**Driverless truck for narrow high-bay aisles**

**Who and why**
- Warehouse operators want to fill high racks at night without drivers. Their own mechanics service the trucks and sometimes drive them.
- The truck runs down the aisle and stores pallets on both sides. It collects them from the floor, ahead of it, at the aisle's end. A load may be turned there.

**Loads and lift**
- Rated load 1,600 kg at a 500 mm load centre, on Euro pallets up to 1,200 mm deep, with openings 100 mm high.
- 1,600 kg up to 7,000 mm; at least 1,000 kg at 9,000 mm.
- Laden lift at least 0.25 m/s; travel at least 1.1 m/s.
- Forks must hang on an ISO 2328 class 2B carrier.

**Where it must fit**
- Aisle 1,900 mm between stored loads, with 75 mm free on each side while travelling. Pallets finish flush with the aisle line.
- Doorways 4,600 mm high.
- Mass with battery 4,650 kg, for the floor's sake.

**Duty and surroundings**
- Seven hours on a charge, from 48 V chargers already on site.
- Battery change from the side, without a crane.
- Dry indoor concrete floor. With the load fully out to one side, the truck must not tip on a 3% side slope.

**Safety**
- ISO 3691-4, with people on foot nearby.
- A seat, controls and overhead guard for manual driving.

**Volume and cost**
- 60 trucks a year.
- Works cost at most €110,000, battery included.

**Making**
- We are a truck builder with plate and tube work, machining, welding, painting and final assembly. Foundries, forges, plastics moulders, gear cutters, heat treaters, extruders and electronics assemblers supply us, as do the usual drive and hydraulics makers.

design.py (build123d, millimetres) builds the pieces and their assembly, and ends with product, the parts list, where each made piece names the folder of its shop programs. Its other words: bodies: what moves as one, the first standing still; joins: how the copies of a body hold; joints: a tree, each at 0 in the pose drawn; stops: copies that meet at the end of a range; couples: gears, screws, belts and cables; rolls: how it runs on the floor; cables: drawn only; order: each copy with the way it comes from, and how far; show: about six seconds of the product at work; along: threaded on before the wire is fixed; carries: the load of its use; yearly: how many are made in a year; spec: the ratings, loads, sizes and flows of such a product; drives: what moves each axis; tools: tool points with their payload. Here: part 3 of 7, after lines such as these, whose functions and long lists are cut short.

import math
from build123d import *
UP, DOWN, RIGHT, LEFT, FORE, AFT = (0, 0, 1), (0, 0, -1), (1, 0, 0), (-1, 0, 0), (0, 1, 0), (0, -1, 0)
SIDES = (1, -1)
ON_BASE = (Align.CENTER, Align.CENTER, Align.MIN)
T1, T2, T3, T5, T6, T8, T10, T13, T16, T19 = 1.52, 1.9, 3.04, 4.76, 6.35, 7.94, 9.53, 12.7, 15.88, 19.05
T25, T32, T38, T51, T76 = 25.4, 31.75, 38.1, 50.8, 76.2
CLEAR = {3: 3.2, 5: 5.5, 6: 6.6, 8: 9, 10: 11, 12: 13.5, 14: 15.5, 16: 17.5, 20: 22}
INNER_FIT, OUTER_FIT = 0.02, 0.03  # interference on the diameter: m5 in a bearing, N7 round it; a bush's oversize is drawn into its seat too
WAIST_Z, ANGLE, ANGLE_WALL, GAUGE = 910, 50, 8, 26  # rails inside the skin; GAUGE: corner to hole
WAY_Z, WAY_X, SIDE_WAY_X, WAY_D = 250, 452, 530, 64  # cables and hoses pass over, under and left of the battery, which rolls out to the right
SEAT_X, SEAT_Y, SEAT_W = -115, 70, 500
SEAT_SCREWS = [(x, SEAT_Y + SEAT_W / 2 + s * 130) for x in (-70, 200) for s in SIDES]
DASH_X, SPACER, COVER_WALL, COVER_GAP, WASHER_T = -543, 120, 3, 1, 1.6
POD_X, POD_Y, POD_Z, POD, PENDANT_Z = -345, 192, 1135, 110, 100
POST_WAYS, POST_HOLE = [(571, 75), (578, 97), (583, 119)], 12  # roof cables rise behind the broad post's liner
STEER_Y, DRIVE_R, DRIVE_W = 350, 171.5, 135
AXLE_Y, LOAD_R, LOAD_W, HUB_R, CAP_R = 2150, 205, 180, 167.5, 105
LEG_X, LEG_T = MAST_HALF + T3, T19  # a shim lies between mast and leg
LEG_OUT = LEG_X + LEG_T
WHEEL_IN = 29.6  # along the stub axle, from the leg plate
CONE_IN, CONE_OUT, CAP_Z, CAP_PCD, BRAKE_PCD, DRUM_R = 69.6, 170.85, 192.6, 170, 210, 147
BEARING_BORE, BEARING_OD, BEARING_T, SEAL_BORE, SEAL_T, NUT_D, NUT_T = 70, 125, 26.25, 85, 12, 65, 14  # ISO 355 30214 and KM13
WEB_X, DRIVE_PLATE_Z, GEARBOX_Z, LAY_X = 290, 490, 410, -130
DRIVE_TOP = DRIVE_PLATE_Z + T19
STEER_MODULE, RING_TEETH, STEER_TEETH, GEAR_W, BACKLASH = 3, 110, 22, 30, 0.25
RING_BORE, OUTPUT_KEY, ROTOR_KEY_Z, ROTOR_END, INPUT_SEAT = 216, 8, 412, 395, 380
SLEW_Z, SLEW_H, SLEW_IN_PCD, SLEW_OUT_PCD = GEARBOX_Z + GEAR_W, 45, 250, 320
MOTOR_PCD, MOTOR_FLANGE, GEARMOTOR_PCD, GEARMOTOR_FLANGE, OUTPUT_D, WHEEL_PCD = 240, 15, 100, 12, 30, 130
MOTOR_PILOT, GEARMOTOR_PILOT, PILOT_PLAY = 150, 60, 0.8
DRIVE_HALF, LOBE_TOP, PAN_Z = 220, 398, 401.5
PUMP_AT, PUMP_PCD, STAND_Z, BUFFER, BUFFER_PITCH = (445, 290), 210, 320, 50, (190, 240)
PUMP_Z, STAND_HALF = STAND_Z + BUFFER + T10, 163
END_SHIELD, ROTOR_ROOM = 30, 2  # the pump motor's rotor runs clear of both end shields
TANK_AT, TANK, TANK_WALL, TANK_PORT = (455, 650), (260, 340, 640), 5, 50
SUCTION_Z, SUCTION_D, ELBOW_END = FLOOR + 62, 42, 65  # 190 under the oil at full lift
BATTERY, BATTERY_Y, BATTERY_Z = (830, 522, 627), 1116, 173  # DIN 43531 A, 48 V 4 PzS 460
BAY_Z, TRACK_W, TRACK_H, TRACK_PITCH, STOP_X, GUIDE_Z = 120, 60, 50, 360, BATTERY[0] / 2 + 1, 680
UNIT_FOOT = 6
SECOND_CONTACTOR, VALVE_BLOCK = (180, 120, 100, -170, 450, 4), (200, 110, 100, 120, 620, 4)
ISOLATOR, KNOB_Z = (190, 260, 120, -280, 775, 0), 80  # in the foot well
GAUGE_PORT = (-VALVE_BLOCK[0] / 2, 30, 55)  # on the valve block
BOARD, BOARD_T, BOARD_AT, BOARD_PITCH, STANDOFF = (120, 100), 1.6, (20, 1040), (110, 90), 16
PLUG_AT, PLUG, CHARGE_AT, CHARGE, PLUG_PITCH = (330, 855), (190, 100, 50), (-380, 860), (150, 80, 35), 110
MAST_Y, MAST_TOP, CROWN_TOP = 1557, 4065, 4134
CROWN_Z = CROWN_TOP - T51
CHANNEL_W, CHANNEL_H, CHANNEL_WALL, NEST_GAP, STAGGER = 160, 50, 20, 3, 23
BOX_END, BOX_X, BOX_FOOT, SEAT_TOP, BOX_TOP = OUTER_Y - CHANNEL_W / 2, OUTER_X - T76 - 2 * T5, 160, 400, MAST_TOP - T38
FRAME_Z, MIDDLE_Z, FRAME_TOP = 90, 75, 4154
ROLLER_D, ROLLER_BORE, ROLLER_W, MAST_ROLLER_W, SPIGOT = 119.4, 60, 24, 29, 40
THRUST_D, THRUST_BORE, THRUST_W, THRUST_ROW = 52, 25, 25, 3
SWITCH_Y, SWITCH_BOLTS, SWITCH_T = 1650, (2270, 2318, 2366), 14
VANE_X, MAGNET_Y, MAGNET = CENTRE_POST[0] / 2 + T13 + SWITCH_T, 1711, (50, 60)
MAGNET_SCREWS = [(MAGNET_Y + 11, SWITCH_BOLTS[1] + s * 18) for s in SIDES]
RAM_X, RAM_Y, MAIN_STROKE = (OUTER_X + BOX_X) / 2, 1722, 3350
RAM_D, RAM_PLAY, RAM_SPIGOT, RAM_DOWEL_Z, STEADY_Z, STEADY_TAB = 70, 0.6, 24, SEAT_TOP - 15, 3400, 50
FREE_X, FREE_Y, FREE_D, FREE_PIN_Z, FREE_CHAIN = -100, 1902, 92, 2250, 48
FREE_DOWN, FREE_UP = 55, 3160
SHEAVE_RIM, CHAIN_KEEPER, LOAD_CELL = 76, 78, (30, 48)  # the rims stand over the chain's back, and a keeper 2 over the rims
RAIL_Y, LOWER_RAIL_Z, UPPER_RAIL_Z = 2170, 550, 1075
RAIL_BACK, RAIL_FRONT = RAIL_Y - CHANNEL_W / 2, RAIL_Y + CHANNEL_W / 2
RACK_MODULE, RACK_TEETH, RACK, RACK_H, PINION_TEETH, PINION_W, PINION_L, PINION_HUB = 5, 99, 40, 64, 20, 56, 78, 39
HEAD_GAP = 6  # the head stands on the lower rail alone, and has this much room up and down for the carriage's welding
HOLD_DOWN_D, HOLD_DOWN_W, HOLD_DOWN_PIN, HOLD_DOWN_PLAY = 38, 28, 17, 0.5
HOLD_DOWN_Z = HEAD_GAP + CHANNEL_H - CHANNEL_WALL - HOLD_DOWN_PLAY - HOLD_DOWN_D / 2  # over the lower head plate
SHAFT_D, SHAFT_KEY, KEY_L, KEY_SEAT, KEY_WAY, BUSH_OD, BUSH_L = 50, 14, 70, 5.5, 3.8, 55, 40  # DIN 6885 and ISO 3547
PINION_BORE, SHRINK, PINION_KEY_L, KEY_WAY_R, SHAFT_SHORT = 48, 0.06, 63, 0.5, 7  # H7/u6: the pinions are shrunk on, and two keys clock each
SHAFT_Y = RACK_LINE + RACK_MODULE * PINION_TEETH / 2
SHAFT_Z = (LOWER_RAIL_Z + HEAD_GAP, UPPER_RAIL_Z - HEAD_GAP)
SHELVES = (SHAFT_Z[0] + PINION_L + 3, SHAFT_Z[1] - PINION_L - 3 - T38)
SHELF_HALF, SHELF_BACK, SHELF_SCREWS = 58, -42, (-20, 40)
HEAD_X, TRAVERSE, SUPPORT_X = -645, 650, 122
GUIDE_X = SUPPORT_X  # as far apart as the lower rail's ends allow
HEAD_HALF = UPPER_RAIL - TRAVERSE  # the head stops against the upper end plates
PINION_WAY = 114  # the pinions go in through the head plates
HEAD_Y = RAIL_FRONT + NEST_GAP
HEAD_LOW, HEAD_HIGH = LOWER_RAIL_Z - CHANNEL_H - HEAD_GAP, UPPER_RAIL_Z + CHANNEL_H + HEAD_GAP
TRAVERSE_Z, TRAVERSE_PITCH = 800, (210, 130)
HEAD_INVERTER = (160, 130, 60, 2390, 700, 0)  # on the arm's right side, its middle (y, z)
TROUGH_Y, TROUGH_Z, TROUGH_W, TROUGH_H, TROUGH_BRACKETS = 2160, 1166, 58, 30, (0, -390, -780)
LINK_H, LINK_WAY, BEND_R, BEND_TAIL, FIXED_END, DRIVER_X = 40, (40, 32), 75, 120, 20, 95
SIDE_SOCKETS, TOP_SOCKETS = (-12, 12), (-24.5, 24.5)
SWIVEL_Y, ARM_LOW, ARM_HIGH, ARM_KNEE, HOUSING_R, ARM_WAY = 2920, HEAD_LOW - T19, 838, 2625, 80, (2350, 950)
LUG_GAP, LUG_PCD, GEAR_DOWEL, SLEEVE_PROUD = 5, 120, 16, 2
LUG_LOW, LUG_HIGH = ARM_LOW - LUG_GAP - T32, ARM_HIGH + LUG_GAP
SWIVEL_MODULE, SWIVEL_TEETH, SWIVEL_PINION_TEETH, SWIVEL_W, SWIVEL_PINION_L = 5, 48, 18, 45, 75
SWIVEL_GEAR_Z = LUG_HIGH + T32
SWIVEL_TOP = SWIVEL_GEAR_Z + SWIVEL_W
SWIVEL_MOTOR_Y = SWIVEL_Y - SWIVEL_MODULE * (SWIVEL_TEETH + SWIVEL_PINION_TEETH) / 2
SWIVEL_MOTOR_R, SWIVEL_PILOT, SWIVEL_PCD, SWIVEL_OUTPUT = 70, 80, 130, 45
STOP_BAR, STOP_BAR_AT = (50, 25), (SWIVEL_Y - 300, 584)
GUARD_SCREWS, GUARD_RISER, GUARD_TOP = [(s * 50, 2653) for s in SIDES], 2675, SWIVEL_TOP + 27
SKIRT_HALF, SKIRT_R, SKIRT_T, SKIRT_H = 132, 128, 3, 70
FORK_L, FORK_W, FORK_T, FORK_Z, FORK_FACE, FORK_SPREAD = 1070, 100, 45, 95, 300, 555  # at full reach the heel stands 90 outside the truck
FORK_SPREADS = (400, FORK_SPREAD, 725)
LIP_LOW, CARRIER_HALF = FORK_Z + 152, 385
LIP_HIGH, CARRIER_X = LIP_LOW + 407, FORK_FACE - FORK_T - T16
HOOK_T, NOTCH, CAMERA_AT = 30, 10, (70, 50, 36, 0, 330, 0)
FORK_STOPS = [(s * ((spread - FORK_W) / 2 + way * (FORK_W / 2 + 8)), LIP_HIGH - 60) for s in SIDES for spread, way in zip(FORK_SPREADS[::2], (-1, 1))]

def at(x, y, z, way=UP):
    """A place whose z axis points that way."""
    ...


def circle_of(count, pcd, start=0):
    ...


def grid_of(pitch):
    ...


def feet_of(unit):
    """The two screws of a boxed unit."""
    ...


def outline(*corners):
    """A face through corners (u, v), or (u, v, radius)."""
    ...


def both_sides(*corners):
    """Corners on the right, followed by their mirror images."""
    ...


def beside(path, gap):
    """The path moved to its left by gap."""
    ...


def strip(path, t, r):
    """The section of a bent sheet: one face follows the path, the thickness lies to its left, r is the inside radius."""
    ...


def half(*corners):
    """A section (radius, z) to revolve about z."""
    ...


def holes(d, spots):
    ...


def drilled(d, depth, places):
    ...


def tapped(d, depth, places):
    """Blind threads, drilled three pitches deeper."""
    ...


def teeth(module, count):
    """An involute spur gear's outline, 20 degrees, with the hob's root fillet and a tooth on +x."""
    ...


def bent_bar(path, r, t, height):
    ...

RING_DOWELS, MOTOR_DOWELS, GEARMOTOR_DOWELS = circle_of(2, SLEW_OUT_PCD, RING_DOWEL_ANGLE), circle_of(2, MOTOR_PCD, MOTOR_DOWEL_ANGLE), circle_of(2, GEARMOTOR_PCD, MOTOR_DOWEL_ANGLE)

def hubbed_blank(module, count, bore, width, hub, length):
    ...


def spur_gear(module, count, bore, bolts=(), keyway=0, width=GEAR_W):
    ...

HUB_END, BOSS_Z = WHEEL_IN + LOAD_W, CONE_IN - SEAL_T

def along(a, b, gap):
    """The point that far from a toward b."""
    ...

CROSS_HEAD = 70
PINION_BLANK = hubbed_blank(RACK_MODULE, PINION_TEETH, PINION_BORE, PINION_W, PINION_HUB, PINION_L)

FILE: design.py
def make_traverse_pinion():
    with BuildPart() as pinion:
        revolve(half(*PINION_BLANK), Axis.Z)
        extrude(teeth(RACK_MODULE, PINION_TEETH), PINION_L, UP, mode=Mode.INTERSECT)
        with BuildSketch():  # DIN 6885, two keyways
            RectangleRounded(PINION_BORE + 2 * KEY_WAY, SHAFT_KEY, KEY_WAY_R)
        extrude(amount=PINION_L, mode=Mode.SUBTRACT)
    return pinion.part


SHAFT_R, SEAT_R = SHAFT_D / 2 - 0.02, (PINION_BORE + SHRINK) / 2
SHOULDERS = (SHAFT_Z[0] + PINION_L, SHAFT_Z[1] - PINION_L)
SHAFT_ENDS = (SHAFT_Z[0] + SHAFT_SHORT, SHAFT_Z[1] - SHAFT_SHORT)
KEYSEATS = [((end + shoulder - PINION_KEY_L) / 2, (end + shoulder + PINION_KEY_L) / 2) for end, shoulder in zip(SHAFT_ENDS, SHOULDERS)]


def shaft_section():
    low, high = ([(0, z), (SEAT_R - 1, z), (SEAT_R, z + way), (SEAT_R, shoulder), (SHAFT_R, shoulder)] for z, shoulder, way in zip(SHAFT_ENDS, SHOULDERS, SIDES))
    return low + high[::-1]


def make_traverse_shaft():
    """Ties the two pinions together, and so holds the head upright under its overhung load."""
    with BuildPart() as shaft:
        revolve(half(*shaft_section()), Axis.Z)
        for s in SIDES:
            with BuildSketch(Plane.YZ.offset(s * (PINION_BORE / 2 - KEY_SEAT))):
                with Locations(*((0, sum(span) / 2) for span in KEYSEATS)):
                    SlotOverall(PINION_KEY_L, SHAFT_KEY, 90)
            extrude(amount=s * (KEY_SEAT + 1), mode=Mode.SUBTRACT)
    return shaft.part


def make_head_back():
    # The pivots' seats in back and plates are drilled after welding, in one jig
    with BuildPart() as plate:
        with BuildSketch(Plane.XZ):
            add(outline(*both_sides((HEAD_HALF, HEAD_LOW), (HEAD_HALF, HEAD_HIGH))))
            holes(SPIGOT, [(s * SUPPORT_X, LOWER_RAIL_Z + ROLLER_D / 2) for s in SIDES])
            holes(104, [(0, TRAVERSE_Z)])  # the traverse motor lies in the arm
            holes(8, [(x, TRAVERSE_Z + z) for x, z in grid_of(TRAVERSE_PITCH)])
        extrude(amount=-T19)
    return plate.part


def make_head_plate():
    with BuildPart() as plate:
        with BuildSketch():
            add(outline(*both_sides((HEAD_HALF, RAIL_BACK + 8, 40), (HEAD_HALF, HEAD_Y + T19, 2))))
            holes(SPIGOT, [(s * GUIDE_X, RAIL_Y) for s in SIDES])
            holes(PINION_WAY, [(0, SHAFT_Y)])
        extrude(amount=T19)
    return plate.part


def make_shaft_shelf():
    with BuildPart() as shelf:
        with BuildSketch():
            add(outline(*both_sides((SHELF_HALF, SHELF_BACK, 8), (SHELF_HALF, HEAD_Y - SHAFT_Y))))
            holes(BUSH_OD - OUTER_FIT, [(0, 0)])
        extrude(amount=T38)
        tapped(6, 12, [at(s * SHELF_HALF, y, T38 / 2, (s, 0, 0)) for s in SIDES for y in SHELF_SCREWS])
    return shelf.part


def make_pinion_guard(hand):
    # Half a shroud, 6 off the rack, that keeps fingers out of the mesh
    low, screws = SHAFT_Z[0], SHELVES[0] + T38 / 2
    with BuildPart() as guard:
        extrude(Pos(0, 0, low) * strip([(SHELF_HALF, HEAD_Y - SHAFT_Y - 2), (SHELF_HALF, SHELF_BACK), (0.5, SHELF_BACK)], T2, 2), screws + 10 - low, UP)
        with Locations((0, RAIL_BACK + RACK + HEAD_GAP - SHAFT_Y, low + RACK_H)):
            Box(3 * SHELF_HALF, SHELF_HALF, 2 * RACK_H, align=(Align.CENTER, Align.MAX, Align.MAX), mode=Mode.SUBTRACT)
        drilled(CLEAR[6], T2, [at(SHELF_HALF + T2, y, screws, RIGHT) for y in SHELF_SCREWS])
        if hand < 0:
            mirror(about=Plane.YZ, mode=Mode.REPLACE)
    return guard.part


ARM_ROOT, SWIVEL_BOLTS = HEAD_Y + T19, circle_of(8, SWIVEL_PCD, 22.5)


def make_arm_side():
    with BuildPart() as plate:
        with BuildSketch(Plane.YZ):
            add(outline((ARM_ROOT, ARM_LOW), (SWIVEL_Y + 10, ARM_LOW), (SWIVEL_Y + 10, ARM_HIGH), (ARM_KNEE, ARM_HIGH, 12), (ARM_ROOT, HEAD_HIGH)))
            holes(WAY_D, [ARM_WAY])
            holes(6, feet_of(HEAD_INVERTER))
            with Locations(STOP_BAR_AT):
                Rectangle(STOP_BAR[0] + 0.2, STOP_BAR[1] + 0.2, mode=Mode.SUBTRACT)
        extrude(amount=T8)
    return plate.part


def make_arm_top():
    knee = (ARM_KNEE, ARM_HIGH)
    with BuildPart() as plate:
        extrude(Plane.YZ * strip([(SWIVEL_Y - 50, ARM_HIGH), knee, along((ARM_ROOT, HEAD_HIGH), knee, 8)], T8, 12), HOUSING_R, both=True)
        drilled(2 * HOUSING_R, T8, [at(0, SWIVEL_Y, ARM_HIGH)])
        drilled(SWIVEL_PILOT + 0.5, T8, [at(0, SWIVEL_MOTOR_Y, ARM_HIGH)])
        drilled(CLEAR[10], T8, [at(x, SWIVEL_MOTOR_Y + y, ARM_HIGH) for x, y in SWIVEL_BOLTS])
        drilled(6, T8, [at(x, y, ARM_HIGH) for x, y in GUARD_SCREWS])
    return plate.part


def make_arm_floor():
    with BuildPart() as plate:
        with BuildSketch():
            add(outline(*both_sides((HOUSING_R, ARM_ROOT), (HOUSING_R, SWIVEL_MOTOR_Y - 110))))
        extrude(amount=T8)
    return plate.part


def make_swivel_housing():
    seat, h, deep = (BEARING_OD - OUTER_FIT) / 2, ARM_HIGH - ARM_LOW, SEAL_T + BEARING_T
    end = [(56, deep), (seat, deep), (seat, 1), (seat + 1, 0), (HOUSING_R - 1, 0), (HOUSING_R, 1)]
    with BuildPart() as housing:
        revolve(half(*end, *((r, h - z) for r, z in end[::-1])), Axis.Z)
    return housing.part


def bearing_ring(outside, h):
    r, o = BEARING_BORE / 2 + 0.05, outside / 2
    with BuildPart() as ring:
        revolve(half((r + 0.8, 0), (o - 0.8, 0), (o, 1.5), (o, h - 1.5), (o - 0.8, h), (r + 0.8, h), (r, h - 0.8), (r, 0.8)), Axis.Z)
    return ring.part


def make_seal_ring():
    return bearing_ring(SEAL_BORE, SEAL_T + LUG_GAP)


def make_setting_sleeve():
    """Slides in the lower lug, so that the lock nut sets the bearings wherever the lugs were welded."""
    return bearing_ring(SEAL_BORE - 0.04, SEAL_T + LUG_GAP + T32 + SLEEVE_PROUD)


PIN_TOP = SWIVEL_TOP - LUG_LOW + SLEEVE_PROUD


def make_swivel_pin():
    r = BEARING_BORE / 2 - 0.015
    with BuildPart() as pin:
        revolve(half((0, -15), (48, -15), (50, -13), (50, 0), (r, 0), (r, PIN_TOP - 7), (r - 1, PIN_TOP - 6), (31, PIN_TOP - 6), (31, PIN_TOP - 1), (NUT_D / 2, PIN_TOP - 1), (NUT_D / 2, PIN_TOP + 17.5), (31, PIN_TOP + 19), (0, PIN_TOP + 19)), Axis.Z)
    return pin.part


SPINE, SPINE_X = 95, CARRIER_X - T25


def swivel_lug(bore):
    with BuildPart() as plate:
        with BuildSketch():
            add(outline((SPINE_X, -SPINE + 8), (SPINE_X, SPINE - 8), (-80, 76, 74), (-80, -76, 74)))
            holes(bore, [(0, 0)])
            holes(10, circle_of(4, LUG_PCD, 45))  # for the boring fixture, and in the upper lug for the gear
        extrude(amount=T32)
    return plate.part


def make_carrier_lug():
    with BuildPart() as plate:
        add(swivel_lug(BEARING_BORE))
        drilled(GEAR_DOWEL, T32, [at(x, y, T32) for x, y in circle_of(2, LUG_PCD)])
    return plate.part


def make_lower_lug():
    return swivel_lug(SEAL_BORE)


def make_swivel_stop():
    """Runs through the arm; the carrier's back meets one end at 0 degrees and the other at 180."""
    with BuildPart() as bar:
        Box(2 * SPINE_X, *STOP_BAR)
    return bar.part


def make_carrier_back():
    w = CARRIER_HALF - 10
    with BuildPart() as plate:
        with BuildSketch(Plane.YZ):
            add(outline(*both_sides((w, LIP_LOW + 35, 10), (w, LIP_LOW + 105, 10), (SPINE, LIP_LOW + 120, 30), (SPINE, LIP_HIGH - 120, 30), (w, LIP_HIGH - 105, 10), (w, LIP_HIGH - 35, 10), (SPINE, LIP_HIGH - 35, 4), (SPINE, SWIVEL_GEAR_Z + 8, 8))))
            holes(24, [CAMERA_AT[3:5]])
        extrude(amount=T25)
    return plate.part


def make_carrier_face():
    with BuildPart() as plate:
        with BuildSketch(Plane.YZ):
            add(outline(*both_sides((CARRIER_HALF, LIP_LOW, 5), (CARRIER_HALF, LIP_HIGH, 5))))
            with Locations(*((s * (spread - FORK_W) / 2, LIP_HIGH) for spread in FORK_SPREADS for s in SIDES)):
                Rectangle(16, 2 * NOTCH, mode=Mode.SUBTRACT)  # the forks' lock screws seat here
            with Locations(*((s * 225, (LIP_LOW + LIP_HIGH) / 2) for s in SIDES)):
                RectangleRounded(200, 140, 25, mode=Mode.SUBTRACT)
            holes(10, FORK_STOPS)
            holes(6, feet_of(CAMERA_AT))
            holes(24, [CAMERA_AT[3:5]])  # the camera's plug
        extrude(amount=T16)
    return plate.part


LOCK_X = CARRIER_X + T16 / 2


def make_swivel_gear():
    """Centred on the swivel pin; two dowels carry its torque."""
    with BuildPart() as gear:
        add(spur_gear(SWIVEL_MODULE, SWIVEL_TEETH, BEARING_BORE, circle_of(4, LUG_PCD, 45), width=SWIVEL_W))
        drilled(GEAR_DOWEL, SWIVEL_W, [at(x, y, SWIVEL_W) for x, y in circle_of(2, LUG_PCD)])
    return gear.part


SWIVEL_BLANK = hubbed_blank(SWIVEL_MODULE, SWIVEL_PINION_TEETH, SWIVEL_OUTPUT, SWIVEL_W, 36, SWIVEL_PINION_L)


def make_swivel_pinion():
    with BuildPart() as pinion:
        revolve(half(*SWIVEL_BLANK), Axis.Z)
        extrude(teeth(SWIVEL_MODULE, SWIVEL_PINION_TEETH), SWIVEL_PINION_L, UP, mode=Mode.INTERSECT)
        Box(SWIVEL_OUTPUT / 2 + KEY_WAY, SHAFT_KEY, SWIVEL_PINION_L, align=(Align.MIN, Align.CENTER, Align.MIN), mode=Mode.SUBTRACT)  # DIN 6885
    return pinion.part


def make_gear_guard():
    top, riser, w = GUARD_TOP, GUARD_RISER, SKIRT_HALF + 2
    with BuildPart() as guard:
        extrude(Plane.YZ * strip([(riser - 34, ARM_HIGH), (riser, ARM_HIGH), (riser, top), (SWIVEL_Y + w, top)], T2, 2), w, both=True)
        extrude(outline(*both_sides((70, ARM_KNEE), (70, riser + 25, 20), (w, SWIVEL_Y - 70, 60), (w, SWIVEL_Y + w, w - 10))), 1000, mode=Mode.INTERSECT)
        drilled(CLEAR[6], T2, [at(x, y, ARM_HIGH + T2) for x, y in GUARD_SCREWS])
    return guard.part


SKIRT = both_sides((57, GUARD_RISER + 6), (SKIRT_HALF, SWIVEL_Y - 68), (SKIRT_HALF, SWIVEL_Y + SKIRT_HALF))


def make_guard_skirt():
    return bent_bar(SKIRT, SKIRT_R, SKIRT_T, SKIRT_H)


def make_guard_floor():
    """Closes the skirt from below, close round both gears."""
    start, knee = beside(SKIRT, SKIRT_T / 2)[:2]
    with BuildPart() as plate:
        with BuildSketch():
            add(outline(*both_sides((start[0], GUARD_RISER), start, (*knee, SKIRT_R - SKIRT_T / 2), (knee[0], SWIVEL_Y - 36))))
            for y, count in ((SWIVEL_Y, SWIVEL_TEETH), (SWIVEL_MOTOR_Y, SWIVEL_PINION_TEETH)):
                holes(SWIVEL_MODULE * (count + 2) + 4, [(0, y)])
        extrude(amount=T3)
    return plate.part


# ------------------------------------------------------------------ bought parts and units

KEY_AF = {3: 2.5, 5: 4, 6: 5, 8: 6, 10: 8, 12: 10, 16: 14, 20: 17}


def screw(d, length, head, socket, socket_top):
    with BuildPart() as part:
        revolve(half((0, -length), (d / 2 - 0.5, -length), (d / 2, 0.5 - length), *head), Axis.Z)
        with BuildSketch(Plane.XY.offset(socket_top)):
            RegularPolygon(socket / 2, 6, major_radius=False)
        extrude(amount=-0.4 * d, mode=Mode.SUBTRACT)
    return part.part


def make_cap_screw(d, length):
    """ISO 4762"""
    r = {3: 5.5, 5: 8.5, 6: 10, 8: 13, 10: 16, 12: 18, 16: 24, 20: 30}[d] / 2
    return screw(d, length, [(d / 2, 0), (r, 0), (r, 0.9 * d), (0.9 * r, d), (0, d)], KEY_AF[d], d)


def make_button_screw(d, length):
    """ISO 7380"""
    r, h = 0.875 * d, 0.55 * d
    return screw(d, length, [(d / 2, 0), (r, 0), (r, 0.15 * h), (0.85 * r, 0.55 * h), (0.45 * r, h), (0, h)], {3: 2, 6: 4, 8: 5, 10: 6}[d], h)


def make_countersunk_screw(length):
    """ISO 10642 M8"""
    return screw(8, length, [(4, -4.96), (8.96, 0), (0, 0)], 5, 0)


def make_set_screw(d, length):
    """ISO 4026"""
    return screw(d, length, [(d / 2, 0), (0, 0)], d / 2, 0)


def make_hex_bolt(d, length):
    """ISO 4017"""
    flats, h = {8: (13, 5.3), 12: (18, 7.5), 14: (21, 8.8), 16: (24, 10)}[d]
    with BuildPart() as bolt:
        with BuildSketch():
            RegularPolygon(flats / 2, 6, major_radius=False)
        extrude(amount=h)
        revolve(half((0, -length), (d / 2 - 0.5, -length), (d / 2, 0.5 - length), (d / 2, 0), (0, 0)), Axis.Z)
    return bolt.part


def turned(*corners):
    with BuildPart() as part:
        revolve(half(*corners), Axis.Z)
    return part.part


def ring(bore, outside, z0, z1):
    return turned((bore / 2, z0), (outside / 2, z0), (outside / 2, z1), (bore / 2, z1))


def make_circlip(groove, lug, back, hole, wide, gap, t=1.5):
    """DIN 471, sprung into its groove"""
    inner, across = groove / 2, (gap + wide) / 2
    with BuildPart() as clip:
        with BuildSketch() as flat:
            with Locations((0, 0.2 * back)):
                Circle(inner + 0.8 * back)
            with Locations((-across, -0.6 * inner), (across, -0.6 * inner)):
                Rectangle(wide, inner + lug, align=(Align.CENTER, Align.MAX))
            Circle(inner + lug, mode=Mode.INTERSECT)
            Circle(inner, mode=Mode.SUBTRACT)
            Rectangle(gap, inner + 2 * lug, align=(Align.CENTER, Align.MAX), mode=Mode.SUBTRACT)
            fillet(flat.vertices(), 0.15 * back)
            holes(hole, [(s * across, -math.sqrt((inner + lug - hole) ** 2 - across**2)) for s in SIDES])
        extrude(amount=t)
    return clip.part


def make_key(width, height, length, edge):
    """DIN 6885 A"""
    with BuildPart() as key:
        with BuildSketch():
            SlotOverall(length, width)
        extrude(amount=height)
        chamfer(key.faces().filter_by(Axis.Z).edges(), edge)
    return key.part


# Bearing 30214: ring widths, rollers, raceway and roller angles, and the cones' common apex
CONE_W, CUP_W, TAPER_ROLLER, TAPER_ROLLERS, RACE_ANGLE, ROLLER_LEAN, APEX, APEX_TO_ROLLER = 24, 21, 12.9, 20, 15.996, 14.144, -179.922, 199.5


def make_bearing_cup():
    slope = math.tan(math.radians(RACE_ANGLE))
    with BuildPart() as cup:
        Cylinder(BEARING_OD / 2, CUP_W, align=ON_BASE)
        fillet(cup.edges().filter_by(GeomType.CIRCLE).sort_by(Axis.Z)[0], 1.5)
        Cone(0.04 - APEX * slope, 0.04 + (CUP_W - APEX) * slope, CUP_W, align=ON_BASE, mode=Mode.SUBTRACT)
    return cup.part


def make_bearing_cone():
    taper, lean = math.radians(RACE_ANGLE - ROLLER_LEAN), math.radians(ROLLER_LEAN)
    long, front, low, high = 0.68 * CONE_W, BEARING_T - CONE_W, BEARING_T - 0.87 * CONE_W, BEARING_T - 0.19 * CONE_W
    r_low, r_high = ((z - APEX) * math.tan(lean - taper) + 0.05 for z in (low, high))
    cage, flare, wall, rib = (BEARING_BORE + BEARING_OD) / 4 + 0.2 * TAPER_ROLLER, 0.41 * CONE_W * math.tan(lean), 0.12 * TAPER_ROLLER, 0.35 * TAPER_ROLLER
    with BuildPart() as cone:
        with Locations((0, 0, (low + high) / 2)):
            Cone(cage - flare, cage + flare, 0.82 * CONE_W)
            Cone(cage - flare - wall, cage + flare - wall, 0.82 * CONE_W, mode=Mode.SUBTRACT)
        with Locations(*(Rot(0, 0, 360 * k / TAPER_ROLLERS) * Pos(0, 0, APEX) * Rot(0, ROLLER_LEAN, 0) * Pos(0, 0, APEX_TO_ROLLER) for k in range(TAPER_ROLLERS))):
            Cone((APEX_TO_ROLLER - long / 2) * math.tan(taper), (APEX_TO_ROLLER + long / 2) * math.tan(taper), long)
        revolve(half((BEARING_BORE / 2, front), (r_low + wall, front), (r_low + wall, low), (r_low, low), (r_high, high), (r_high + rib, high), (r_high + rib, BEARING_T), (BEARING_BORE / 2, BEARING_T, 2)), Axis.Z)
    return cone.part


def make_wrapped_bush(bore, outside, length):
    """ISO 3547"""
    with BuildPart() as bush:
        Cylinder(outside / 2, length, align=ON_BASE)
        chamfer(bush.edges().filter_by(GeomType.CIRCLE), 1, math.tan(math.radians(20)), reference=bush.faces().filter_by(GeomType.CYLINDER)[0])
        Cylinder(bore / 2, 3 * length, mode=Mode.SUBTRACT)
        chamfer(bush.edges().filter_by(GeomType.CIRCLE).filter_by(lambda e: abs(e.radius - bore / 2) < 0.01), 0.1 * (outside - bore))
        with Locations((0, -outside / 2, 0)):
            Box(0.1 + 0.008 * outside, outside, 3 * length, mode=Mode.SUBTRACT)  # the joint
    return bush.part


def make_nut(d, flats, h, insert=0):
    """ISO 4032, or ISO 10511 with its nylon insert"""
    with BuildPart() as nut:
        with BuildSketch():
            RegularPolygon(flats / 2, 6, major_radius=False)
        extrude(amount=h)
        if insert:
            Cylinder(0.47 * flats, h + insert, align=ON_BASE)
        drilled(d, h + insert, [at(0, 0, h + insert)])
    return nut.part


def make_dowel(d, length):
    """ISO 2338"""
    c = d / 10
    return turned((0, 0), (d / 2 - c, 0), (d / 2, c), (d / 2, length - c), (d / 2 - c, length), (0, length))


def make_standoff():
    return ring(3, 4.2, 0, STANDOFF)


def make_shaft_seal():
    r, o = SEAL_BORE / 2, BEARING_OD / 2
    return turned((r + 2, 0), (o, 0), (o, SEAL_T), (o - 3, SEAL_T), (o - 3, 3), (r + 5, 3), (r + 4, 10), (r, 8))


def make_lock_nut():
    with BuildPart() as nut:
        revolve(half((NUT_D / 2, 0), (39.5, 0), (42.5, 3), (42.5, NUT_T), (NUT_D / 2, NUT_T)), Axis.Z)
        with PolarLocations(42.5, 4):
            Box(6, 7, NUT_T, align=ON_BASE, mode=Mode.SUBTRACT)
    return nut.part


def make_panel_nut():
    with BuildPart() as nut:
        with BuildSketch():
            RegularPolygon(13.5, 6, major_radius=False)
            holes(22, [(0, 0)])
        extrude(amount=5)
    return nut.part


def make_grommet(hole, t):
    r = hole / 2
    return turned((r - 2, -t - 3), (r - 0.5, -t - 3), (r + 0.7, -t), (r, -t), (r, 0), (r + 2.5, 0), (r + 2.5, 2, 1), (r - 2, 2))


def make_post_grommet():
    with BuildPart() as grommet:
        with Locations((0, 0, 1), (0, 0, -4)):
            Cylinder(8, 2)
        fillet(grommet.edges(), 0.8)
        with Locations((0, 0, -1.5)):
            Cylinder(POST_HOLE / 2, 3)
        Cylinder(4, 12, mode=Mode.SUBTRACT)
        fillet(grommet.edges().filter_by(GeomType.CIRCLE).filter_by(lambda e: abs(e.radius - 4) < 0.01), 0.4)
    return grommet.part


def make_cover_washer():
    """ISO 7093"""
    return ring(6.4, 18, 0, WASHER_T)


def make_spacer_post():
    with BuildPart() as spacer:
        with BuildSketch():
            RegularPolygon(5, 6, major_radius=False)
        extrude(amount=SPACER)
        Cylinder(3, 12, align=(Align.CENTER, Align.CENTER, Align.MAX))
        drilled(6, 14, [at(0, 0, SPACER)])
    return spacer.part


def make_roller():
    r, z0, z1 = ROLLER_D / 2, HEAD_GAP, HEAD_GAP + ROLLER_W
    return turned((ROLLER_BORE / 2, z0), (36, z0), (36, z0 + 1), (r - 1, z0 + 1), (r, z0 + 2), (r, z1 - 1), (r - 1, z1), (ROLLER_BORE / 2, z1))


def weld_in_pivot(shoulder, top):
    """Its spigot is plug-welded from behind and ground flush."""
    r, seat = SPIGOT / 2 - 0.1, ROLLER_BORE / 2
    return turned((0, -19), (r - 2, -19), (r, -17), (r, 0), (35, 0), (35, shoulder), (seat, shoulder), (seat, top), (35, top), (35, top + 2), (0, top + 2))


def make_roller_pivot():
    return weld_in_pivot(HEAD_GAP, HEAD_GAP + ROLLER_W)


HOLD_DOWN_AXLE = at(0, 0, HOLD_DOWN_Z, RIGHT)


def make_combined_pivot():
    """Carries the hold-down roller in a pocket, on a pin that is held at both ends; the pin's eccentric is left undrawn"""
    with BuildPart() as pivot:
        add(make_roller_pivot())
        with Locations(HOLD_DOWN_AXLE):
            Cylinder(HOLD_DOWN_D / 2 + 1, HOLD_DOWN_W + 1, mode=Mode.SUBTRACT)
            Cylinder(HOLD_DOWN_PIN / 2, HOLD_DOWN_W + 1)
    return pivot.part


def make_hold_down_roller():
    r, w = HOLD_DOWN_D / 2, HOLD_DOWN_W / 2
    side = [(HOLD_DOWN_PIN / 2, w), (r - 1, w), (r, w - 1)]
    return turned(*side, *((r, -z) for r, z in side[::-1]))


def make_mast_roller():
    r, z0, z1 = ROLLER_D / 2, NEST_GAP, NEST_GAP + MAST_ROLLER_W
    return turned((ROLLER_BORE / 2, z0), (36, z0), (36, z0 + 1), (r - 0.5, z0 + 1), (r, z0 + 1.5), (r, z1 - 0.5), (r - 0.5, z1), (36, z1), (36, z1 - 3), (ROLLER_BORE / 2, z1 - 3))


def make_mast_pivot():
    return weld_in_pivot(NEST_GAP, NEST_GAP + MAST_ROLLER_W - 3)


def make_thrust_roller():
    """NUTR 25"""
    r, w = THRUST_D / 2, THRUST_W / 2
    side = [(THRUST_BORE / 2, w), (18, w), (18, w - 0.5), (r - 1, w - 0.5), (r, w - 1.5)]
    return turned(*side, *((r, -z) for r, z in side[::-1]))


def make_fork():
    """Forged, with machined hooks welded on."""
    back, tip, top = FORK_FACE - FORK_T, FORK_FACE + FORK_L, FORK_Z + FORK_T
    hook, lip, low = CARRIER_X - 20, CARRIER_X - 0.6, LIP_LOW - 1.5
    with BuildPart() as fork:
        with BuildSketch(Plane.XZ):
            add(outline((back, FORK_Z, 60), (tip - 450, FORK_Z, 300), (tip, top - 20, 8), (tip, top, 8), (FORK_FACE, top, 22), (FORK_FACE, LIP_HIGH + HOOK_T, 20), (hook, LIP_HIGH + HOOK_T, 8), (hook, LIP_HIGH - 13, 3),
                        (lip, LIP_HIGH - 13), (lip, LIP_HIGH), (back, LIP_HIGH), (back, low), (lip, low), (lip, LIP_LOW + 13), (hook, LIP_LOW + 13, 3), (hook, low - 25, 8), (back, low - 35, 8)))
        extrude(amount=FORK_W / 2, both=True)
        drilled(12, HOOK_T, [at(LOCK_X, 0, LIP_HIGH + HOOK_T)])
    return fork.part


def make_chain_bend():
    """The links in the energy chain's bend and the first that lie in the trough, about the bend's axis."""
    with BuildSketch() as link:
        RectangleRounded(LINK_H, TROUGH_W - 1, 3)
        Rectangle(*LINK_WAY[::-1], mode=Mode.SUBTRACT)
    with BuildPart() as bend:
        revolve(Pos(-BEND_R, 0) * link.sketch, Axis.Y)
        split(bisect_by=Plane.YZ, keep=Keep.BOTTOM)
        extrude(Pos(0, 0, -BEND_R) * Rot(0, 90, 0) * link.sketch, BEND_TAIL, RIGHT)
    return bend.part


END_SOCKETS = [at(x, TROUGH_W / 2, 0, FORE) for x in SIDE_SOCKETS] + [at(0, y, LINK_H / 2) for y in TOP_SOCKETS]


def make_chain_end():
    """An end link, with threaded sockets in its side and its top."""
    with BuildPart() as link:
        Box(LINK_H, TROUGH_W, LINK_H)
        chamfer(link.edges().filter_by(Axis.X).group_by(Axis.Z)[0], 2)
        Box(LINK_H, *LINK_WAY, mode=Mode.SUBTRACT)
        drilled(5, 9, END_SOCKETS)
    return link.part


def make_chain_anchor(length):
    with BuildPart() as anchor:
        revolve(half((0, -length), (8, -length), (8, 0), (13, 0), (13, 12), (0, 12)), Axis.Z)
        with Locations((0, 0, 12)):
            Box(26, 16, 26, align=ON_BASE)
    return anchor.part


def make_slack_chain_sensor():
    r, h = LOAD_CELL[0] / 2, LOAD_CELL[1]
    with BuildPart() as cell:
        revolve(half((0, -24), (7, -24), (8, -23), (8, 0), (r, 0), (r, h), (0, h)), Axis.Z)
        with Locations((r, 0, h), (-r, 0, h)):  # flats for a spanner
            Box(3, 2 * r, 24, mode=Mode.SUBTRACT)
        drilled(16, 27, [at(0, 0, h)])
    return cell.part


def make_load_tyre():
    z0, z1 = WHEEL_IN, WHEEL_IN + LOAD_W
    return turned((HUB_R, z0), (LOAD_R - 6, z0, 2), (LOAD_R, z0 + 14, 12), (LOAD_R, z1 - 14, 12), (LOAD_R - 6, z1, 2), (HUB_R, z1))


def make_wheel_brake():
    with BuildPart() as brake:
        revolve(half((58, 22), (80, 0), (122, 0), (122, 30), (DRUM_R - 0.5, 30), (DRUM_R - 0.5, BOSS_Z - 1), (58, BOSS_Z - 1)), Axis.Z)
        drilled(12, 24, [at(x, y, 0, DOWN) for x, y in circle_of(2, BRAKE_PCD)])
    return brake.part


def make_drive_wheel():
    w = DRIVE_W / 2
    with BuildPart() as wheel:
        revolve(half((45, -20), (110, -20), (116, -w), (DRIVE_R - 4, -w, 3), (DRIVE_R, 12 - w, 10), (DRIVE_R, w - 12, 10), (DRIVE_R - 4, w, 3), (116, w), (110, -5), (45, -5)), Axis.Z)
        drilled(CLEAR[14], 15, [at(x, y, -5) for x, y in circle_of(5, WHEEL_PCD)])
    return wheel.part


def make_gearbox_case():
    """About the steering axis: a spur stage on top, a bevel stage beside the wheel."""
    with BuildPart() as case:
        with BuildSketch(Plane.XY.offset(348)):
            Circle(145)
        extrude(amount=GEARBOX_Z - 348)
        with Locations((LAY_X, 0, 348)):
            Cylinder(114, LOBE_TOP - 348, align=ON_BASE)
        with Locations((0, 0, GEARBOX_Z)):
            Cylinder(RING_BORE / 2 - 0.03, GEAR_W + 10, align=ON_BASE)  # centres the ring gear and the slewing ring
        with BuildSketch(Plane.YZ.offset(-205)):
            with Locations((0, DRIVE_R)):
                Circle(108)
            add(outline(*both_sides((100, DRIVE_R), (70, 350))))
        extrude(amount=132)
        drilled(210, 28, [at(LAY_X, 0, 385)])
        drilled(56, 93, [at(0, 0, SLEW_Z + 10)])
        drilled(30.1, 90, [at(LAY_X, 0, 358)])
        drilled(196, 72, [at(-85, 0, DRIVE_R, RIGHT)])
        drilled(60.1, 122, [at(-73, 0, DRIVE_R, RIGHT)])
        drilled(10, 20, [at(x, y, GEARBOX_Z) for x, y in circle_of(6, SLEW_IN_PCD)])
    return case.part


def make_gearbox_input():
    """Comes loose with the gearbox, and is keyed and screwed to the motor's shaft."""
    with BuildPart() as shaft:
        revolve(half((7, 358), (25.8, 358), (25.8, 384), (22, 384), (22, 430), (OUTPUT_D / 2, 430), (OUTPUT_D / 2, ROTOR_END), (4.5, ROTOR_END), (4.5, INPUT_SEAT), (7, INPUT_SEAT)), Axis.Z)
        with Locations((0, 0, ROTOR_END)):  # DIN 6885
            Box(OUTPUT_D / 2 + 3.3, OUTPUT_KEY, 35, align=(Align.MIN, Align.CENTER, Align.MIN), mode=Mode.SUBTRACT)
    return shaft.part


def make_gearbox_layshaft():
    return turned((0, DRIVE_R + 68), (13.5, DRIVE_R + 68), (17.5, DRIVE_R + 88), (15, DRIVE_R + 88), (15, 358), (103.8, 358), (103.8, 384), (0, 384))


def make_gearbox_output():
    with BuildPart() as shaft:
        revolve(half((0, -194), (30, -194), (30, LAY_X + 14.3), (68, LAY_X + 14.3), (90, LAY_X + 18.7), (90, -86), (30, -86), (30, -45), (85, -45), (85, -20), (44.9, -20), (44.9, -8), (0, -8)), Axis.Z)
        drilled(14, 25, [at(x, y, -20) for x, y in circle_of(5, WHEEL_PCD)])
    return shaft.part


def make_slewing_inner_ring():
    with BuildPart() as race:
        revolve(half((108, 0), (142, 0), (142, 17), (147, 24), (142, 31), (142, SLEW_H), (108, SLEW_H)), Axis.Z)
        drilled(CLEAR[10], SLEW_H, [at(x, y, SLEW_H) for x, y in circle_of(6, SLEW_IN_PCD)])
        drilled(18, 11, [at(x, y, SLEW_H) for x, y in circle_of(6, SLEW_IN_PCD)])
    return race.part

def make_slewing_outer_ring():
    top = DRIVE_PLATE_Z - SLEW_Z
    with BuildPart() as race:
        revolve(half((142.1, 5), (175, 5), (175, top), (142.1, top), (142.1, 31), (147.1, 24), (142.1, 17)), Axis.Z)
        drilled(10, 30, [at(x, y, top) for x, y in circle_of(6, SLEW_OUT_PCD, 30)])
        drilled(10, 22, [at(x, y, top) for x, y in RING_DOWELS])
    return race.part


def motor_frame(length, flange, d, bolts):
    """An upright induction motor, with a slotted upper end shield."""
    with BuildPart() as motor:
        revolve(half((15.1, -8), (MOTOR_PILOT / 2, -8), (MOTOR_PILOT / 2, 0), (flange, 0), (flange, MOTOR_FLANGE), (94, MOTOR_FLANGE), (94, length - 70), (96, length - 70), (96, length), (15.1, length),
                     (15.1, length - END_SHIELD), (58, length - END_SHIELD), (58, END_SHIELD), (15.1, END_SHIELD)), Axis.Z)
        with Locations((0, 0, length - 35)), PolarLocations(96, 18):
            Box(10, 14, 45, mode=Mode.SUBTRACT)
        drilled(CLEAR[d], MOTOR_FLANGE, [at(x, y, MOTOR_FLANGE) for x, y in bolts])
    return motor.part


TRACTION_L, BRAKE_L, PUMP_MOTOR_L, PUMP_BOLTS = 315, 66, 380, circle_of(2, 106.4)


def make_traction_motor():
    with BuildPart() as motor:
        add(motor_frame(TRACTION_L, 132, 10, circle_of(4, MOTOR_PCD, 45)))
        drilled(10, MOTOR_FLANGE, [at(x, y, MOTOR_FLANGE) for x, y in MOTOR_DOWELS])
    return motor.part


def make_traction_rotor():
    r, top = OUTPUT_D / 2, TRACTION_L
    with BuildPart() as rotor:
        revolve(half((0, ROTOR_END - DRIVE_TOP), (r, ROTOR_END - DRIVE_TOP), (r, 30.2), (57.5, 30.2), (57.5, top - 30.2), (r, top - 30.2), (r, top + 10), (62, top + 10), (62, top + 20), (r, top + 20), (r, top + BRAKE_L - 2), (0, top + BRAKE_L - 2)), Axis.Z)
        with BuildSketch(Plane.YZ.offset(r - 4)):
            with Locations((0, ROTOR_KEY_Z - DRIVE_TOP)):
                SlotOverall(GEAR_W - 5, OUTPUT_KEY, 90)
        extrude(amount=5, mode=Mode.SUBTRACT)
        drilled(8, 19, [at(0, 0, ROTOR_END - DRIVE_TOP, DOWN)])
    return rotor.part


def make_traction_brake():
    return turned((15.5, 0), (82, 0), (82, BRAKE_L), (15.5, BRAKE_L), (15.5, 20.3), (66, 20.3), (66, 9.7), (15.5, 9.7))


def make_encoder():
    return turned((0, 0), (29, 0), (29, 32), (25, 36), (0, 36))


def make_pump_motor():
    with BuildPart() as motor:
        add(motor_frame(PUMP_MOTOR_L, 120, 8, circle_of(4, PUMP_PCD)))
        drilled(10, 24, [at(x, y, -8, DOWN) for x, y in PUMP_BOLTS])
    return motor.part


def make_gear_pump():
    """SAE A flange, with its shaft, the motor's rotor and the DN32 suction elbow."""
    low, end = SUCTION_Z - PUMP_Z, END_SHIELD + ROTOR_ROOM
    with BuildPart() as pump:
        with BuildLine():
            FilletPolyline((0, 0, -148), (0, 0, low), (0, ELBOW_END, low), radius=SUCTION_D)
        with BuildSketch(Plane.XY.offset(-148)):
            Circle(SUCTION_D / 2)
        sweep()
        with BuildSketch(Plane.XY.offset(-8)):
            RectangleRounded(84, 115, 18)
        extrude(amount=-140)
        with BuildSketch(Plane.XY.offset(-8)):
            SlotOverall(130, 40)
            holes(CLEAR[10], PUMP_BOLTS)
        extrude(amount=-12)
        revolve(half((0, -8), (15, -8), (15, end), (57.5, end), (57.5, PUMP_MOTOR_L - end), (15, PUMP_MOTOR_L - end), (15, PUMP_MOTOR_L - 2), (0, PUMP_MOTOR_L - 2)), Axis.Z)
    return pump.part


def gearmotor(length, r, flange, thick, pilot, output, hole, bolts):
    """A planetary gearmotor with its encoder; its face is on z = 0, its shaft points down."""
    neck, collar = output / 2 + 3.1, output / 2 + 9.1
    with BuildPart() as motor:
        revolve(half((neck, -6), (pilot / 2, -6), (pilot / 2, 0), (flange, 0), (flange, thick), (r - 1, thick), (r - 1, 0.4 * length), (r, 0.4 * length), (r, length - 30), (32, length - 30), (32, length), (0, length),
                     (0, 30.1), (collar, 30.1), (collar, 19.9), (neck, 19.9)), Axis.Z)
        drilled(hole, min(thick, 20), [at(x, y, 0, DOWN) for x, y in bolts])
    return motor.part


def output_shaft(d, shoulder, length, key, seat, groove, clip):
    r, end = d / 2, -shoulder - length
    with BuildPart() as shaft:
        revolve(half((0, 30), (r + 9, 30), (r + 9, 20), (r + 3, 20), (r + 3, -shoulder), (r, -shoulder), (r, end), (groove / 2, end), (groove / 2, end - clip), (r, end - clip), (r, end - 5), (r - 1, end - 6), (0, end - 6)), Axis.Z)
        with BuildSketch(Plane.YZ.offset(r - seat)):
            with Locations((0, end + length / 2)):
                SlotOverall(length - 5, key, 90)
        extrude(amount=seat + 1, mode=Mode.SUBTRACT)
    return shaft.part


STEERING_L, STEER_PINION_Z, SWIVEL_FACE = 330, GEARBOX_Z + 2, ARM_HIGH - T8


def make_steering_motor():
    with BuildPart() as motor:
        add(gearmotor(STEERING_L, 43, 58, GEARMOTOR_FLANGE, GEARMOTOR_PILOT, OUTPUT_D, CLEAR[8], circle_of(4, GEARMOTOR_PCD, 45)))
        drilled(8, GEARMOTOR_FLANGE, [at(x, y, GEARMOTOR_FLANGE) for x, y in GEARMOTOR_DOWELS])
    return motor.part


def make_steering_shaft():
    return output_shaft(OUTPUT_D, DRIVE_TOP - STEER_PINION_Z - GEAR_W, GEAR_W, OUTPUT_KEY, 4, 28.6, 1.6)


def make_swivel_motor():
    return gearmotor(340, SWIVEL_MOTOR_R, 78, 25, SWIVEL_PILOT, SWIVEL_OUTPUT, 10, SWIVEL_BOLTS)


def make_swivel_shaft():
    return output_shaft(SWIVEL_OUTPUT, SWIVEL_TOP - SWIVEL_PINION_L - SWIVEL_FACE, SWIVEL_PINION_L, SHAFT_KEY, KEY_SEAT, 42.5, 1.85)


def make_traverse_motor():
    """A hollow-shaft bevel gearmotor, about its output axis."""
    face = HEAD_Y - SHAFT_Y
    with BuildPart() as motor:
        with BuildSketch():
            add(outline(*both_sides((70, -62, 45), (70, face))))
        extrude(amount=80, both=True)
        with Locations((0, face - GEARMOTOR_FLANGE / 2, 0)):
            Box(TRAVERSE_PITCH[0] + 25, GEARMOTOR_FLANGE, 160)
        with Locations(at(0, face, 0, FORE)):
            Cylinder(50, 230, align=ON_BASE)
        drilled(70.1, 160, [at(0, 0, 80)])
        drilled(CLEAR[8], GEARMOTOR_FLANGE, [at(x, face, z, FORE) for x, z in grid_of(TRAVERSE_PITCH)])
    return motor.part


CLAMP_AT = (36, -14, 94)


def make_traverse_sleeve():
    """The hollow output shaft, with its slit clamping hub."""
    with BuildPart() as sleeve:
        revolve(half((SHAFT_R, -88), (41, -88), (41, -80.2), (35, -80.2), (35, 80.2), (50, 80.2), (50, 108), (SHAFT_R, 108)), Axis.Z)
        with Locations((0, 0, 70)):
            Box(55, 3, 40, align=(Align.MIN, Align.CENTER, Align.MIN), mode=Mode.SUBTRACT)
        drilled(19, 34, [at(CLAMP_AT[0], CLAMP_AT[1] - 34, CLAMP_AT[2], AFT)])
        drilled(CLEAR[12], 14, [at(*CLAMP_AT, AFT)])
        drilled(12, 50, [at(*CLAMP_AT, AFT)])
    return sleeve.part


def barrel(outside, bore, rod, length, travel, foot=20):
    gland = 30.5 + 60 + travel
    return turned((0, -28), (foot / 2, -28), (foot / 2, 0), (outside / 2, 0), (outside / 2, length), (rod / 2 + 0.05, length), (rod / 2 + 0.05, gland), (bore / 2, gland), (bore / 2, 30), (0, 30))


def piston(bore, rod, z0, top, end):
    return turned((0, z0), (bore / 2 - 0.05, z0), (bore / 2 - 0.05, z0 + 60), (rod / 2, z0 + 60), (rod / 2, top), *end)


FREE_FOOT = FRAME_Z + T32


def make_main_ram():
    with BuildPart() as ram:
        add(barrel(RAM_D, 60, 56, MAST_TOP + 5 - SEAT_TOP, MAIN_STROKE, RAM_SPIGOT - 0.1))
        drilled(8, RAM_SPIGOT, [at(RAM_SPIGOT / 2, 0, RAM_DOWEL_Z - SEAT_TOP, RIGHT)])
    return ram.part


def make_main_rod():
    top = CROWN_Z - SEAT_TOP
    return piston(60, 56, 30.2, top, [(10, top), (10, top - 36), (0, top - 36)])


def make_free_ram():
    return barrel(FREE_D, 80, 50, 2135 - FREE_FOOT, (FREE_DOWN + FREE_UP) / 2)


def make_free_rod():
    top = FREE_PIN_Z - CROSS_HEAD - FREE_FOOT
    return piston(80, 50, 30.2 + FREE_DOWN / 2, top, [(10, top), (10, top + 25), (0, top + 25)])


def make_rubber_mount():
    return turned((0, -20), (5, -20), (5, 0), (25, 0), (25, BUFFER), (5, BUFFER), (5, BUFFER - 12), (0, BUFFER - 12))


def tank_fitting(depth, *corners):
    """Pushed into a port of the tank until its barb catches behind the wall."""
    r, barb = TANK_PORT / 2, -TANK_WALL - 0.3
    return turned((0, -depth), (r - 1, -depth), (r - 1, barb - 8), (r + 0.5, barb), (r, barb), (r, 0), *corners)


def make_return_filter():
    """Its drop tube ends 150 under the oil at full lift."""
    return tank_fitting(510, (44, 0), (44, 55), (36, 70), (0, 70))


def make_breather():
    return tank_fitting(30, (32, 0), (32, 45, 6), (0, 45))


def make_suction_strainer():
    return tank_fitting(180, (31, 0), (31, 6), (SUCTION_D / 2, 6), (SUCTION_D / 2, 22), (0, 22))


def make_battery():
    with BuildPart() as battery:
        Box(*BATTERY, align=ON_BASE)
        with Locations((0, 0, BATTERY[2])):
            Box(BATTERY[0] - 16, BATTERY[1] - 16, 60, mode=Mode.SUBTRACT)
        with Locations((0, 0, BATTERY[2] - 30)), GridLocations(200, 83, 4, 6):  # 24 cells
            Box(196, 79, 18, align=ON_BASE)
    return battery.part


def make_connector(size, neck=0):
    """The neck lines the hole that the leads come through."""
    with BuildPart() as plug:
        Box(*size, align=ON_BASE)
        fillet(plug.edges().filter_by(Axis.X).group_by(Axis.Z)[-1], 8)
        if neck:
            Cylinder(WAY_D / 2 - 1, neck, align=(Align.CENTER, Align.CENTER, Align.MAX))
        drilled(CLEAR[6], size[2], [at(s * PLUG_PITCH / 2, 0, size[2]) for s in SIDES])
    return plug.part


def make_battery_track():
    with BuildPart() as track:
        extrude(Plane.XZ * outline(*both_sides((LEG_OUT, 0), (LEG_OUT, 10), (STOP_X + ANGLE, 10), (STOP_X + ANGLE, TRACK_H))), TRACK_W / 2, both=True)
        with Locations((0, 0, 4)):
            Box(BATTERY[0], TRACK_W - 8, TRACK_H, align=ON_BASE, mode=Mode.SUBTRACT)
        with Locations(*(at(110 * i - 385, 0, BATTERY_Z - BAY_Z - 22, FORE) for i in range(8))):
            Cylinder(22, TRACK_W - 8)
        drilled(CLEAR[8], 10, [at(s * (LEG_X + LEG_T / 2), 0, 10) for s in SIDES])
        drilled(10, 22, [at(s * (STOP_X + GAUGE), 0, TRACK_H) for s in SIDES])
    return track.part


def make_unit(unit, fins=0):
    """A boxed unit on a foot with two screw holes."""
    w, long, h, _, _, studs = unit
    with BuildPart() as box:
        with BuildSketch():
            RectangleRounded(w + 40, long, 6)
            holes(CLEAR[6], [(x - unit[3], 0) for x, _ in feet_of(unit)])
        extrude(amount=UNIT_FOOT)
        with BuildSketch():
            RectangleRounded(w, long, 8)
        extrude(amount=h)
        if studs:
            with Locations((0, long / 4, h)), GridLocations(w / (studs + 0.5), 0, studs, 1):
                Cylinder(min(w / studs / 4, 18), 12, align=ON_BASE)
        if fins:
            with Locations((0, 0, h)), GridLocations(w / (fins + 1), 0, fins, 1):
                Box(w / fins / 2, long, 20, mode=Mode.SUBTRACT)
    return box.part


def make_valve_block():
    with BuildPart() as block:
        add(make_unit(VALVE_BLOCK))
        drilled(12, 14, [at(*GAUGE_PORT, LEFT)])
    return block.part


def make_pressure_sensor():
    with BuildPart() as sensor:
        with BuildSketch():
            RegularPolygon(11, 6, major_radius=False)
        extrude(amount=10)
        revolve(half((0, -12), (6, -12), (6, 0), (10, 0), (10, 50), (6, 50), (6, 60), (0, 60)), Axis.Z)
    return sensor.part


KNOB_SEAT = Pos(0, KNOB_Z, ISOLATOR[2])


def make_isolator():
    with BuildPart() as switch:
        add(make_unit(ISOLATOR))
        drilled(22, 14, [KNOB_SEAT])
    return switch.part


def make_isolator_knob():
    return stemmed((24, 0), (24, 8), (12, 10), (12, 26), (35, 28), (35, 46, 10), (0, 48), stem=12)


def make_magnet():
    with BuildPart() as magnet:
        with BuildSketch():
            RectangleRounded(*MAGNET, 4)
            holes(CLEAR[5], [(y - MAGNET_Y, z - SWITCH_BOLTS[1]) for y, z in MAGNET_SCREWS])
        extrude(amount=SWITCH_T)
    return magnet.part


def make_seat_cushion():
    with BuildPart() as cushion:
        extrude(Plane.XZ * outline((0, 0, 5), (296, 0), (296, 138, 8), (0, 142, 20)), -SEAT_W)
        fillet(cushion.faces().filter_by(Axis.Y).edges().filter_by(lambda e: e.center().Z > 130 and e.length > 100), 6)
        drilled(8, 20, [at(x - SEAT_X, y - SEAT_Y, 0, DOWN) for x, y in SEAT_SCREWS[:2]])
    return cushion.part


SEAT_BACK = [(398, 0), (404, 330, 600), (420, 580)]


def make_seat_backrest():
    with BuildPart() as pad:
        extrude(Plane.XZ * outline((296, 0), *SEAT_BACK, (368, 596, 20), (336, 440, 300), (334, 330, 100), (306, 200, 100), (296, 138)), -SEAT_W)
        drilled(8, 20, [at(x - SEAT_X, y - SEAT_Y, 0, DOWN) for x, y in SEAT_SCREWS[2:]])
    return pad.part


def make_seat_shell():
    with BuildPart() as shell:
        extrude(Plane.XZ * outline(*SEAT_BACK, (428, 574, 3), (412, 330, 600), (406, 0)), -SEAT_W)
    return shell.part


def make_steering_pod():
    with BuildPart() as pod:
        with BuildSketch():
            RectangleRounded(POD, POD, 18)
        extrude(amount=185)
        revolve(half((0, 185), (18, 185), (18, 195), (52, 195, 6), (52, 215, 8), (36, 215), (32, 207), (0, 207)), Axis.Z)  # small steering wheel
        drilled(6, 14, [at(s * 30, 0, 0, DOWN) for s in SIDES])
        drilled(12, 14, [at(POD / 2, 0, PENDANT_Z, RIGHT)])
    return pod.part


def make_pendant():
    with BuildPart() as pendant:
        with BuildSketch():
            RectangleRounded(72, 150, 8)
        extrude(amount=28)
        Cylinder(6, 12, align=(Align.CENTER, Align.CENTER, Align.MAX))
        with Locations((0, 10, 28)):
            Box(48, 85, 4, mode=Mode.SUBTRACT)  # display
    return pendant.part


def stemmed(*corners, stem=22):
    """A unit that is held in a 22.3 hole by a nut on its stem."""
    return turned((0, -stem), (11, -stem), (11, 0), *corners)


def make_stop_guard():
    return stemmed((50, 0), (50, 5), (46, 6), (48, 36, 1), (42, 36, 1), (40, 8), (0, 8), stem=50)


def make_stop_button():
    return turned((0, 8), (12, 8), (12, 20), (30, 22), (30, 38, 12), (0, 40))


def make_sounder():
    return stemmed((52, 0), (52, 10, 6), (42, 10), (40, 7), (0, 9))


def make_marker_lamp():
    return stemmed((30, 0), (30, 70), (26, 70), (26, 62), (0, 62))


def make_marker_lens():
    return turned((0, 62), (26, 62), (26, 70), (30, 70), (30, 108, 28), (0, 108))


def make_foot_button():
    return stemmed((22, 0), (22, 8), (16, 10), (16, 22, 8), (0, 22))


def make_aerial():
    return stemmed((19, 0), (19, 135, 8), (0, 135))


def make_roof_camera():
    return stemmed((15, 0), (15, 14, 4), (0, 14), stem=40)


def make_pedal():
    with BuildPart() as pedal:
        add(stemmed((30, 0), (30, 10), (0, 10)))
        extrude(Plane.XZ * outline((80, 4), (80, 18, 4), (-80, 85, 4), (-86, 70), (-20, 30), (-20, 4)), 45, both=True)
    return pedal.part


def make_roof_antenna():
    with BuildPart() as antenna:
        add(stemmed((24, 0), (24, 20, 6), (0, 20), stem=14))
        with Locations((-60, 0, 14)):
            Box(120, 24, 12)
    return antenna.part


def make_rear_button():
    with BuildPart() as bezel:
        add(stemmed((20, 0), (20, 2), (0, 2), stem=45))
        Box(76, 80, 12, align=ON_BASE)
        with Locations((0, 0, 6)):
            Box(54, 60, 6, align=ON_BASE, mode=Mode.SUBTRACT)
    return bezel.part


def make_rear_button_lens():
    with BuildPart() as lens:
        with Locations((0, 0, 6)):
            Box(53, 59, 12, align=ON_BASE)
        fillet(lens.edges().group_by(Axis.Z)[-1], 3)
    return lens.part


def rubber_stop(d, h, edge):
    return turned((0, -14), (6, -14), (6, 0), (d / 2, 0), (d / 2, h, edge), (0, h))


def make_ear_buffer():
    return rubber_stop(34, 20, 5)


def make_roof_dome():
    return rubber_stop(56, 16, 14)


def make_proximity_switch():
    return turned((0, LOBE_TOP + 2 - DRIVE_TOP), (6, LOBE_TOP + 2 - DRIVE_TOP), (6, 0), (9, 0), (9, 5), (6, 5), (6, 25), (0, 25))
